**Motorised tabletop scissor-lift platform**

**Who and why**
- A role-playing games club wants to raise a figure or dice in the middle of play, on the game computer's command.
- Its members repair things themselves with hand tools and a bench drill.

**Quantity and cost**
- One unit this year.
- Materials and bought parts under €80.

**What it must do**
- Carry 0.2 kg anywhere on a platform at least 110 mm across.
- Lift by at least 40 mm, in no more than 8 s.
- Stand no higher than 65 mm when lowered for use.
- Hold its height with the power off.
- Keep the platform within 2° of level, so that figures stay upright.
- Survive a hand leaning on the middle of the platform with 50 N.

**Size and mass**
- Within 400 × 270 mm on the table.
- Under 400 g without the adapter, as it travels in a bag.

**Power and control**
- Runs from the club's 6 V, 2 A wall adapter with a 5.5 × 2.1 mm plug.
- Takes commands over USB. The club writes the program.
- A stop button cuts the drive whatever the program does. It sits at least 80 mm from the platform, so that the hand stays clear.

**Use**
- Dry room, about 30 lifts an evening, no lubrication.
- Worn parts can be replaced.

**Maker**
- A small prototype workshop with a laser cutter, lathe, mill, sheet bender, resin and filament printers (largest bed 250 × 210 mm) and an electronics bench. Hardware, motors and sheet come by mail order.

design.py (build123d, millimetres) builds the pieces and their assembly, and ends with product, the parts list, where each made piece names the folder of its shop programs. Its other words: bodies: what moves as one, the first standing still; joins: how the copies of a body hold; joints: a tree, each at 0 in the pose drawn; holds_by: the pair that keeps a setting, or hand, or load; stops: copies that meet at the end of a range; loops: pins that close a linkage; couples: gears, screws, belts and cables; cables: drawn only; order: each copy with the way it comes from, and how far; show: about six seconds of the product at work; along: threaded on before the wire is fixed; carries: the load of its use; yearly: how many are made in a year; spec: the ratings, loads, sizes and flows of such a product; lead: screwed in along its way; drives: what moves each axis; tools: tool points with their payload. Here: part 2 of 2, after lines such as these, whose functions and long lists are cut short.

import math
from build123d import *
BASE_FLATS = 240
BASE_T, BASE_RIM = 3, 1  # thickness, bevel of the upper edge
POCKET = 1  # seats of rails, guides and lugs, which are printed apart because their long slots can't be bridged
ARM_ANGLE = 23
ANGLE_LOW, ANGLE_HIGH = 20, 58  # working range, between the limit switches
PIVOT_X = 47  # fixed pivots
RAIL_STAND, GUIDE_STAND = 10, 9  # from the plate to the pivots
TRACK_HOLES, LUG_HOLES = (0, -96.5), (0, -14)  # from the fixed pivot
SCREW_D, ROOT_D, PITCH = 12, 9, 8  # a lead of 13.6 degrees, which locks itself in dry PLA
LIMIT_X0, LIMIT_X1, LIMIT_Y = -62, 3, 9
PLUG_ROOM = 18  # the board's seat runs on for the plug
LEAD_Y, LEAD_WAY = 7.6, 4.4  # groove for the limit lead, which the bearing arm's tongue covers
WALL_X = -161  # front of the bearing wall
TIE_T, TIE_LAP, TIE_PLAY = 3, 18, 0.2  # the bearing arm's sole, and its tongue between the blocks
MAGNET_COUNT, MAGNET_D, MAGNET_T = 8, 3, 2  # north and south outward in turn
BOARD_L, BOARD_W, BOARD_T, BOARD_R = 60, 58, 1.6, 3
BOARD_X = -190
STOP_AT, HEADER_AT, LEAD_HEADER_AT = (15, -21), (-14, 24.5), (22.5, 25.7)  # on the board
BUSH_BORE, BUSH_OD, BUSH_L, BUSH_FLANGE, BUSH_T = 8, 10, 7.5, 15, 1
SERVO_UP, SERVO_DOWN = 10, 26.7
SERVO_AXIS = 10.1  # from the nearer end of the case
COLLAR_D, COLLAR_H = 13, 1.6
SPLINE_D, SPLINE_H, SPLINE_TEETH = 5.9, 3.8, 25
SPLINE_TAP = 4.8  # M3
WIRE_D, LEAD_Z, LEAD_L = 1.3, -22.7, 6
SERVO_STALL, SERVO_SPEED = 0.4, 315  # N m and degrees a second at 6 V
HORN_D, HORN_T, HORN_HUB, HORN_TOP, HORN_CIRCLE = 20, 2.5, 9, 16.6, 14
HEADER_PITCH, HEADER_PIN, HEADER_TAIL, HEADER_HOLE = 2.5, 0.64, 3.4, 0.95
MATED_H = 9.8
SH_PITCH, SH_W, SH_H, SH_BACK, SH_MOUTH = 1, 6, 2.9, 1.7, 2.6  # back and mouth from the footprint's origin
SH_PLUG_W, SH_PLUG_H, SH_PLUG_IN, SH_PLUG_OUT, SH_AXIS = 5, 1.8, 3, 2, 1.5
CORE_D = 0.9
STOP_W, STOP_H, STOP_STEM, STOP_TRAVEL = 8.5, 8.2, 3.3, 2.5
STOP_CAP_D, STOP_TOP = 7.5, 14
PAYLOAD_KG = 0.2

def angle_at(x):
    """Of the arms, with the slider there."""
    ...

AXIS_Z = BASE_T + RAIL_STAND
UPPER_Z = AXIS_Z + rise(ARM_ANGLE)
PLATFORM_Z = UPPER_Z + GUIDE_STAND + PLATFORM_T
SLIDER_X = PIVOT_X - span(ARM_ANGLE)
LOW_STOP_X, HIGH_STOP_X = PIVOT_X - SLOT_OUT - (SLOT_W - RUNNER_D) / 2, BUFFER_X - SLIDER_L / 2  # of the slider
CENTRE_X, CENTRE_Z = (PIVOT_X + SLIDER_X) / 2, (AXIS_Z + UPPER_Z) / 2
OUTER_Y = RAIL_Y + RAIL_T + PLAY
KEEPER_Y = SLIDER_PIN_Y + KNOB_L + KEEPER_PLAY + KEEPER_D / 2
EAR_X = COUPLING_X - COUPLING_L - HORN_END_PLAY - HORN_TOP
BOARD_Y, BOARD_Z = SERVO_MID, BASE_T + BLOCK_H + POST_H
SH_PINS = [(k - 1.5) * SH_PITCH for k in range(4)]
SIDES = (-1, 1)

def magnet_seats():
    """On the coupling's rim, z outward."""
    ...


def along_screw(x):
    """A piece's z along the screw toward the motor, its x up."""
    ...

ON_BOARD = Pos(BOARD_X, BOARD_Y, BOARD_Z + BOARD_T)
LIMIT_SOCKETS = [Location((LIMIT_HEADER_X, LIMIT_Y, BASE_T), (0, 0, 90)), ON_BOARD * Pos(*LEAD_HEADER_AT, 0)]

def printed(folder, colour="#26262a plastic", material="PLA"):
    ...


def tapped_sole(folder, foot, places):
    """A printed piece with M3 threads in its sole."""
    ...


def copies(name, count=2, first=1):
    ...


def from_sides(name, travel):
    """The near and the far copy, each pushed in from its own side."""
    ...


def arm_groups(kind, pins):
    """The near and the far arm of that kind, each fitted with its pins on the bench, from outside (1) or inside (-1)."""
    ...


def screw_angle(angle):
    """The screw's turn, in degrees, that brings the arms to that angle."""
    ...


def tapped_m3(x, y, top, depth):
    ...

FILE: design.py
def servo_wire(k, colour):
    """One core of the servo's lead, cut short and crimped: from its outlet round the board's edge to the plug."""
    x, y, z = EAR_X + LEAD_Z, SERVO_AXIS + LEAD_L, AXIS_Z + k * WIRE_D
    plug_x, plug_y = BOARD_X + HEADER_AT[0] + k * HEADER_PITCH, BOARD_Y + HEADER_AT[1]
    plug_z = BOARD_Z + BOARD_T + MATED_H
    return {"d": WIRE_D, "finish": colour, "through": [
        ["frame", [x, y, z], [0, 1, 0]],
        ["frame", [x + 4 + k * WIRE_D, y + 11, z + 10], [0.5, 0, 1]],
        ["frame", [plug_x - 5, y + 12, plug_z], [0.4, 0, 1]],
        ["frame", [plug_x - 1, plug_y + 7, plug_z + 7], [0.3, -1, 0]],
        ["frame", [plug_x, plug_y, plug_z], [0, 0, -1]]]}


def limit_wire(side):
    """One core of the limit lead: from its board down into the base's groove, over the table, and up to the control board."""
    start, end = [list((socket * Pos(side, SH_MOUTH + SH_PLUG_OUT, SH_AXIS)).position) for socket in LIMIT_SOCKETS]
    y, z, edge = LEAD_Y + side, BASE_T - POCKET / 2, -BASE_FLATS / 2
    return {"d": CORE_D, "finish": "black plastic", "through": [
        ["frame", start, [-1, 0, 0]],
        ["frame", [LIMIT_X0 - PLUG_ROOM + 1, y, z], [-1, 0, 0]],
        ["frame", [edge + TIE_LAP, y, z], [-1, 0, 0]],
        ["frame", [edge - 2, y, z], [-1, 0, 0]],
        ["frame", [WALL_X + 12, y + 10, z - 1], [-1, 0.6, 0]],
        ["frame", [end[0], end[1] + 18, AXIS_Z + 2], [0, 0, 1]],
        ["frame", end, [0, -1, 0]]]}


RED = "#f0361e plastic"
SERVO = "continuous-rotation servo, standard case, 6 V 1 A, 0.4 N m, 52 rpm"
STOP = "PCB latching push switch 8.5 x 8.5, self-locking, round cap"
UP, DOWN = [0, 0, 1], [0, 0, -1]
END_ANGLES = [angle_at(LOW_STOP_X), angle_at(HIGH_STOP_X)]
TURNS = [screw_angle(angle) for angle in END_ANGLES]
TRAVEL = [turn * PITCH / 360 for turn in TURNS]
SWING = [angle - ARM_ANGLE for angle in END_ANGLES]
SIDE_NAMES = ("near", "far")
OUTER_PINS = {"Slider pin": -1, "Centre pin": 1, "Hinge pin": -1}
LIMIT_MAGNET = f"Magnet-{MAGNET_COUNT + 1}"

product = {
    "name": "Scissor-lift platform",
    "yearly": 1,  # a one-off
    "pieces": {
        "Base": printed("base"),
        "Base wing": printed("base_wing"),
        "Rail": tapped_sole("rail", RAIL_STAND + POCKET, TRACK_HOLES),
        "Inner lug": tapped_sole("inner_lug", RAIL_STAND + POCKET, LUG_HOLES),
        "Pivot pin": printed("pivot_pin"),
        "Lead screw": printed("lead_screw", RED),
        "Slider": printed("slider", RED),
        "Slider pin": printed("slider_pin", RED),
        "Inner arm": printed("inner_arm"),
        "Slide rod": printed("slide_rod"),
        "Slide shoe": printed("slide_shoe"),
        "Outer arm": printed("outer_arm"),
        "Centre pin": printed("centre_pin", RED),
        "Hinge pin": printed("hinge_pin"),
        "Platform": printed("platform"),
        "Guide": tapped_sole("guide", GUIDE_STAND, TRACK_HOLES),
        "Motor bracket": printed("motor_bracket", material="PETG"),
        "Bearing arm": printed("bearing_arm", material="PETG"),
        "Coupling": printed("coupling", RED),
        "Control board": {"folder": "control_board", "material": "FR4", "finish": "green plastic"},
        "Limit board": {"folder": "limit_board", "material": "FR4", "finish": "black plastic"},
        "Clip": {"bought": "DIN6799 4", "finish": "blackened steel"},
        "Keeper pin": {"bought": "slotted spring pin ISO 8752 2 x 10, heavy duty, 2.82 kN", "material": "spring steel", "finish": "oiled spring steel", "grams": 0.15},
        "Shoe screw": {"bought": "TAPPING 2.2x16", "finish": "blackened steel"},
        "Insert": {"bought": "INSERT M3x3"},
        "Tie screw": {"bought": "ISO10642 M3x6"},
        "Ear screw": {"bought": "TAPPING 3.5x9.5"},
        "Board screw": {"bought": "TAPPING 2.9x9.5"},
        "Magnet": {"bought": "MAGNET 3x2"},
        "Bush": {"bought": "flanged plain bush 8 x 10 x 7.5, flange 15, plastic", "material": "filled pa6 with solid lubricant", "finish": "dark grey plastic", "grams": 0.45},
        "Shim": {"bought": "shim ring 8 x 14 x 0.5, steel, DIN 988", "material": "steel strip, cold rolled", "finish": "steel", "grams": 0.41},
        "Tail screw": {"bought": "TAPPING 2.9x9.5"},
        "Horn screw": {"bought": "ISO7045 M3x5"},
        "Dog screw": {"bought": "ISO4762 M3x4"},
        "Servo case": {"bought": SERVO, "material": "pa6, glass-filled", "finish": "black plastic", "grams": 40.8},
        "Servo output": {"bought": SERVO, "material": "brass", "finish": "brass", "grams": 1.2,
                         "threads": [tapped_m3(0, 0, SERVO_UP + COLLAR_H + SPLINE_H, SPLINE_TAP)]},
        "Servo horn": {"bought": "servo disc horn, 25 teeth, 20 across, 4 x M3 on a 14 mm circle", "material": "aluminium 6061-T6", "finish": "aluminium", "grams": 2,
                       "threads": [tapped_m3(place.position.X, place.position.Y, HORN_TOP, HORN_T) for place in PolarLocations(HORN_CIRCLE / 2, 4)]},
        "Servo lead": {"bought": SERVO, "material": "copper wire in pvc", "finish": "red plastic", "grams": 0.2},
        "Servo plug": {"bought": "JST XH plug XHP-3 with crimp contacts, 3 A", "material": "pa6", "finish": "white plastic", "grams": 0.3},
        "Servo header": {"bought": "JST XH header B3B-XH-A, 3 A", "material": "pa66", "finish": "white plastic", "grams": 0.3},
        "Limit plug": {"bought": "JST SH plug SHR-04V-S with crimp contacts, 1 A", "material": "pbt", "finish": "white plastic", "grams": 0.06},
        "Limit header": {"bought": "JST SH header SM04B-SRSS-TB, 1 A", "material": "pa66", "finish": "black plastic", "grams": 0.08},
        "Stop switch": {"bought": STOP, "material": "pa66", "finish": "black plastic", "grams": 0.97},
        "Stop button": {"bought": STOP, "material": "pom", "finish": "red plastic", "grams": 0.25},
    },
    "bodies": {
        "frame": ["Base-1"],
        "screw": ["Lead screw-1", "Coupling-1", "Tail screw-1", *copies("Magnet", MAGNET_COUNT), "Servo output-1", "Servo horn-1", "Horn screw-1", *copies("Dog screw")],
        "slider": ["Slider-1", *copies("Keeper pin"), LIMIT_MAGNET],
        **{f"{side} outer arm": [f"Outer arm-{k}", *[f"{pin}-{k}" for pin in OUTER_PINS], f"Clip-{k + 2}", f"Clip-{k + 4}"] for k, side in enumerate(SIDE_NAMES, 1)},
        "inner arms": [*copies("Inner arm"), "Slide rod-1", *copies("Slide shoe"), *copies("Shoe screw")],
        "platform": ["Platform-1", *copies("Guide"), *copies("Tie screw", 4, first=13)],
        "stop button": ["Stop button-1"],
    },
    "joins": [
        ["Base wing-1", "Base-1", "glue"],
        *[[f"{pin}-{k}", f"Outer arm-{k}", "glue"] for k in (1, 2) for pin in OUTER_PINS],
        *[[name, "Slider-1", "press"] for name in copies("Keeper pin")],
        [LIMIT_MAGNET, "Slider-1", "glue"],  # south pole down
        ["Limit board-1", "Base-1", "glue"],
        *[[name, "Bearing arm-1", "press"] for name in copies("Insert", 4)],  # knurled, and melted in with an iron
        *[[name, "Coupling-1", "glue"] for name in copies("Magnet", MAGNET_COUNT)],
        ["Bush-1", "Bearing arm-1", "press"],  # sold oversize for an H7 seat and drawn as fitted; the screw's shoulder shuts it in
        ["Stop switch-1", "Control board-1", "solder"],
        ["Servo header-1", "Control board-1", "solder"],
        ["Limit header-1", "Limit board-1", "solder"],
        ["Limit header-2", "Control board-1", "solder"],
        ["Servo plug-1", "Servo header-1", "press"],  # plugs are held by their spring contacts, and pull off by hand
        *[[f"Limit plug-{k}", f"Limit header-{k}", "press"] for k in (1, 2)],
    ],
    # The ranges run from stop to stop. In use the limit switches end the travel 2.9 mm before the slots' ends and 1.9 mm before the buffers.
    "joints": [
        {"name": "screw", "type": "hinge", "on": "frame", "moves": "screw", "at": [WALL_X, 0, AXIS_Z], "axis": [-1, 0, 0], "range": TURNS},
        {"name": "slider", "type": "slide", "on": "frame", "moves": "slider", "at": [SLIDER_X, 0, AXIS_Z], "axis": [1, 0, 0], "range": TRAVEL},
        {"name": "sliding pivot", "type": "hinge", "on": "slider", "moves": "near outer arm", "at": [SLIDER_X, -KEEPER_Y, AXIS_Z], "axis": [0, -1, 0], "range": SWING},
        {"name": "far sliding pivot", "type": "hinge", "on": "slider", "moves": "far outer arm", "at": [SLIDER_X, KEEPER_Y, AXIS_Z], "axis": [0, -1, 0], "range": SWING},
        {"name": "fixed pivot", "type": "hinge", "on": "frame", "moves": "inner arms", "at": [PIVOT_X, 0, AXIS_Z], "axis": [0, 1, 0], "range": SWING},
        {"name": "platform pivot", "type": "hinge", "on": "near outer arm", "moves": "platform", "at": [PIVOT_X, -OUTER_Y, UPPER_Z], "axis": [0, 1, 0], "range": SWING},
        {"name": "stop button", "type": "slide", "on": "frame", "moves": "stop button", "at": list((ON_BOARD * Pos(*STOP_AT, STOP_TOP)).position), "axis": DOWN, "range": [0, STOP_TRAVEL], "holds_by": ["Stop switch-1", "Stop button-1"]},  # its own latch
    ],
    "stops": [
        {"joint": "slider", "at": TRAVEL[0], "between": ["Slider pin-1", "Rail-1"]},
        {"joint": "slider", "at": TRAVEL[1], "between": ["Slider-1", "Base-1"]},
    ],
    "loops": [
        *[{"between": [f"{side} outer arm", "inner arms"], "at": [CENTRE_X, s * OUTER_Y, CENTRE_Z], "axis": [0, 1, 0]} for s, side in zip(SIDES, SIDE_NAMES)],
        {"between": ["far outer arm", "platform"], "at": [PIVOT_X, OUTER_Y, UPPER_Z], "axis": [0, 1, 0]},
        {"between": ["platform", "inner arms"], "type": "slot", "at": [SLIDER_X, 0, UPPER_Z], "axis": [0, 1, 0], "along": [1, 0, 0]},
    ],
    "couples": [{"follows": "slider", "drive": "screw", "ratio": PITCH / 360, "between": ["Slider-1", "Lead screw-1"]}],
    "drives": [{"joint": "screw", "by": ["Servo case-1", "Servo output-1"], "rated": round(SERVO_STALL / 3, 2), "peak": SERVO_STALL, "speed": SERVO_SPEED}],
    "tools": [{"on": "Platform-1", "at": [0, 0, PLATFORM_Z], "payload_kg": PAYLOAD_KG}],
    "carries": [{"on": ["Platform-1"], "newtons": 2}],
    # Rails: 6 V, 2 A from a wall adapter at the barrel socket J1, through the 1.5 A resettable fuse F1; diode D2 trips it on a reversed plug.
    #   Servo rail: 6 V, 1 A stalled, from F1 through the 4 A transistor Q1 to the keyed header J2.
    #   Logic rail: 5 V, 45 mA, from the 250 mA low-dropout regulator U2 to the Nano's 5V pin and the sensors. U2 needs 5.1 V and gets 5.5 V
    #   with the servo stalled; diode D3 parts it and its own 220 uF from the servo's dips, and keeps USB power from the servo.
    #   On USB alone, diode D4 across U2 charges the 220 uF, so that no current runs backward through the regulator.
    # Servo: its driver is in its case; pulses from pin D3, power and ground reach it by its own three-core lead, plugged on J2.
    # Stop button SW1: on the board; pressed, it takes the gate of Q1 off ground and so cuts the servo rail, which pin A7 reads.
    # Turn counter: the two-channel Hall latch U1, over the coupling's magnets, to pins A2 and A3; it gives the direction and a count each 0.5 mm of the slider.
    # Limit switches: two Hall switches on the limit board, under the slider's magnet, by the four-core limit lead and header J3 to pins A0 (low)
    #   and A1 (high). Each stays tripped up to its stop, and an unplugged lead reads as both tripped. The low one is the counter's zero.
    #   The servo is stopped at a limit, or when no count comes for 0.2 s; it is never run against a stop. Jog buttons SW2 and SW3: to pins A5 and A4.
    # No brake: the thread locks itself. No cable passes a joint. The Nano's program is no part of this design.
    "cables": [servo_wire(-1, "brown plastic"), servo_wire(0, "red plastic"), servo_wire(1, "orange plastic"), *[limit_wire(side) for side in SH_PINS]],
    "order": [
        {"put": ["Base wing-1"]},
        {"put": ["Base-1"], "from": UP, "travel": 30},
        {"put": copies("Rail") + copies("Inner lug"), "from": UP, "travel": 30},
        {"put": copies("Tie screw", 8, first=5), "from": DOWN, "travel": 10},
        {"group": "limit board", "steps": [{"put": ["Limit board-1"]}, {"put": ["Limit header-1"], "from": UP, "travel": 10}]},
        {"put": ["@limit board"], "from": UP, "travel": 30},
        {"put": ["Limit plug-1"], "from": [-1, 0, 0], "travel": 8},
        {"group": "screw and slider", "steps": [
            {"put": ["Lead screw-1"]},
            {"put": ["Slider-1"], "from": [1, 0, 0], "travel": 7 * PITCH, "lead": PITCH, "at": [0, 0, AXIS_Z]},
            {"put": [LIMIT_MAGNET], "from": DOWN, "travel": 10}]},
        {"put": ["@screw and slider"], "from": UP, "travel": 30},
        *arm_groups("inner", {"Slide shoe": 1}),
        {"group": "inner frame", "steps": [  # the arms lie on their edges while the screws are tightened, and so are parallel
            {"put": ["Slide rod-1"]},
            *[step for k, (s, side) in enumerate(zip(SIDES, SIDE_NAMES), 1) for step in (
                {"put": [f"@{side} inner arm"], "from": [0, s, 0], "travel": 10},
                {"put": [f"Shoe screw-{k}"], "from": [0, s, 0], "travel": 25})]]},
        {"put": ["@inner frame"], "from": UP, "travel": 30},
        *from_sides("Pivot pin", 25),
        {"put": copies("Clip"), "from": UP, "travel": 15},
        # The scissor is pinned folded: the inner arms' hubs rest on the rails, and the guides on shoes and hubs.
        *from_sides("Guide", 15),
        *arm_groups("outer", OUTER_PINS),
        *[{"put": [f"@{side} outer arm"], "from": [0, s, 0], "travel": 20} for s, side in zip(SIDES, SIDE_NAMES)],
        {"put": copies("Keeper pin"), "from": [-1, 0, 0], "travel": 15},
        {"put": copies("Clip", 4, first=3), "from": UP, "travel": 15},
        {"put": ["Platform-1"], "from": UP, "travel": 20},  # the scissor stands by itself and carries it
        {"put": copies("Tie screw", 4, first=13), "from": UP, "travel": 10},
        {"group": "bearing", "steps": [
            {"put": ["Bearing arm-1"]},
            {"put": copies("Insert", 4), "from": UP, "travel": 20},
            {"put": ["Bush-1"], "path": [[BUSH_L, 0, 0], [0, 0, 25]]}]},
        {"put": ["@bearing"], "from": [-1, 0, 0], "travel": 85},
        {"put": copies("Tie screw"), "from": DOWN, "travel": 10},
        {"put": ["Shim-1"], "from": [-1, 0, 0], "travel": 15},
        {"group": "coupling", "steps": [
            {"put": ["Coupling-1"]},
            *[{"put": [f"Magnet-{k}"], "from": list(Plane(along_screw(0) * seat).z_dir), "travel": 10} for k, seat in enumerate(magnet_seats(), 1)]]},
        {"put": ["@coupling"], "from": [-1, 0, 0], "travel": 20},
        {"put": ["Tail screw-1"], "from": [-1, 0, 0], "travel": 20},
        {"group": "motor", "steps": [
            {"put": ["Motor bracket-1"]},
            {"put": ["Servo case-1", "Servo output-1", "Servo lead-1"], "from": UP, "travel": 30},
            {"put": copies("Ear screw", 4), "from": [1, 0, 0], "travel": 12},
            {"put": ["Servo horn-1"], "from": [1, 0, 0], "travel": 8},
            {"put": ["Horn screw-1", *copies("Dog screw")], "from": [1, 0, 0], "travel": 8}]},
        {"put": ["@motor"], "from": [-1, 0, 0], "travel": 55},
        {"put": copies("Tie screw", first=3), "from": DOWN, "travel": 10},
        {"group": "board", "steps": [
            {"put": ["Control board-1"]},
            {"put": ["Stop switch-1", "Stop button-1"], "from": UP, "travel": 10},
            {"put": ["Servo header-1", "Limit header-2"], "from": UP, "travel": 10}]},
        {"put": ["@board"], "from": UP, "travel": 20},
        {"put": copies("Board screw", 4), "from": UP, "travel": 15},
        {"put": ["Servo plug-1"], "from": UP, "travel": 15},
        {"put": ["Limit plug-2"], "from": [0, 1, 0], "travel": 8},
    ],
    "show": [
        {"move": {"screw": screw_angle(ANGLE_HIGH)}, "seconds": 6, "steady": True},
        {"move": {"screw": 0}, "seconds": 6, "steady": True},
    ],
    "spec": {
        "grams": 346,  # an estimate: the lift is 330 solid and a quarter less with sparse infill; servo, bracket and board add 92, the screws of rails, lugs and guides 6
        "size": [None, BASE_FLATS, 61],
        "volts": 6,
        "watts": 6,
        "work": [{"drive": "screw", "by": "motor", "out": "slider", "travel": 44, "newtons": 7.5, "rated": 130}],
        "loads": [
            {"on": "Platform-1", "newtons": 2, "way": DOWN, "at": [0, 0, PLATFORM_Z]},
            {"on": "Platform-1", "newtons": 50, "way": DOWN, "at": [0, 0, PLATFORM_Z]},  # a hand that leans on its middle
            {"joint": "screw", "newton_metres": SERVO_STALL},
        ],
    },
}
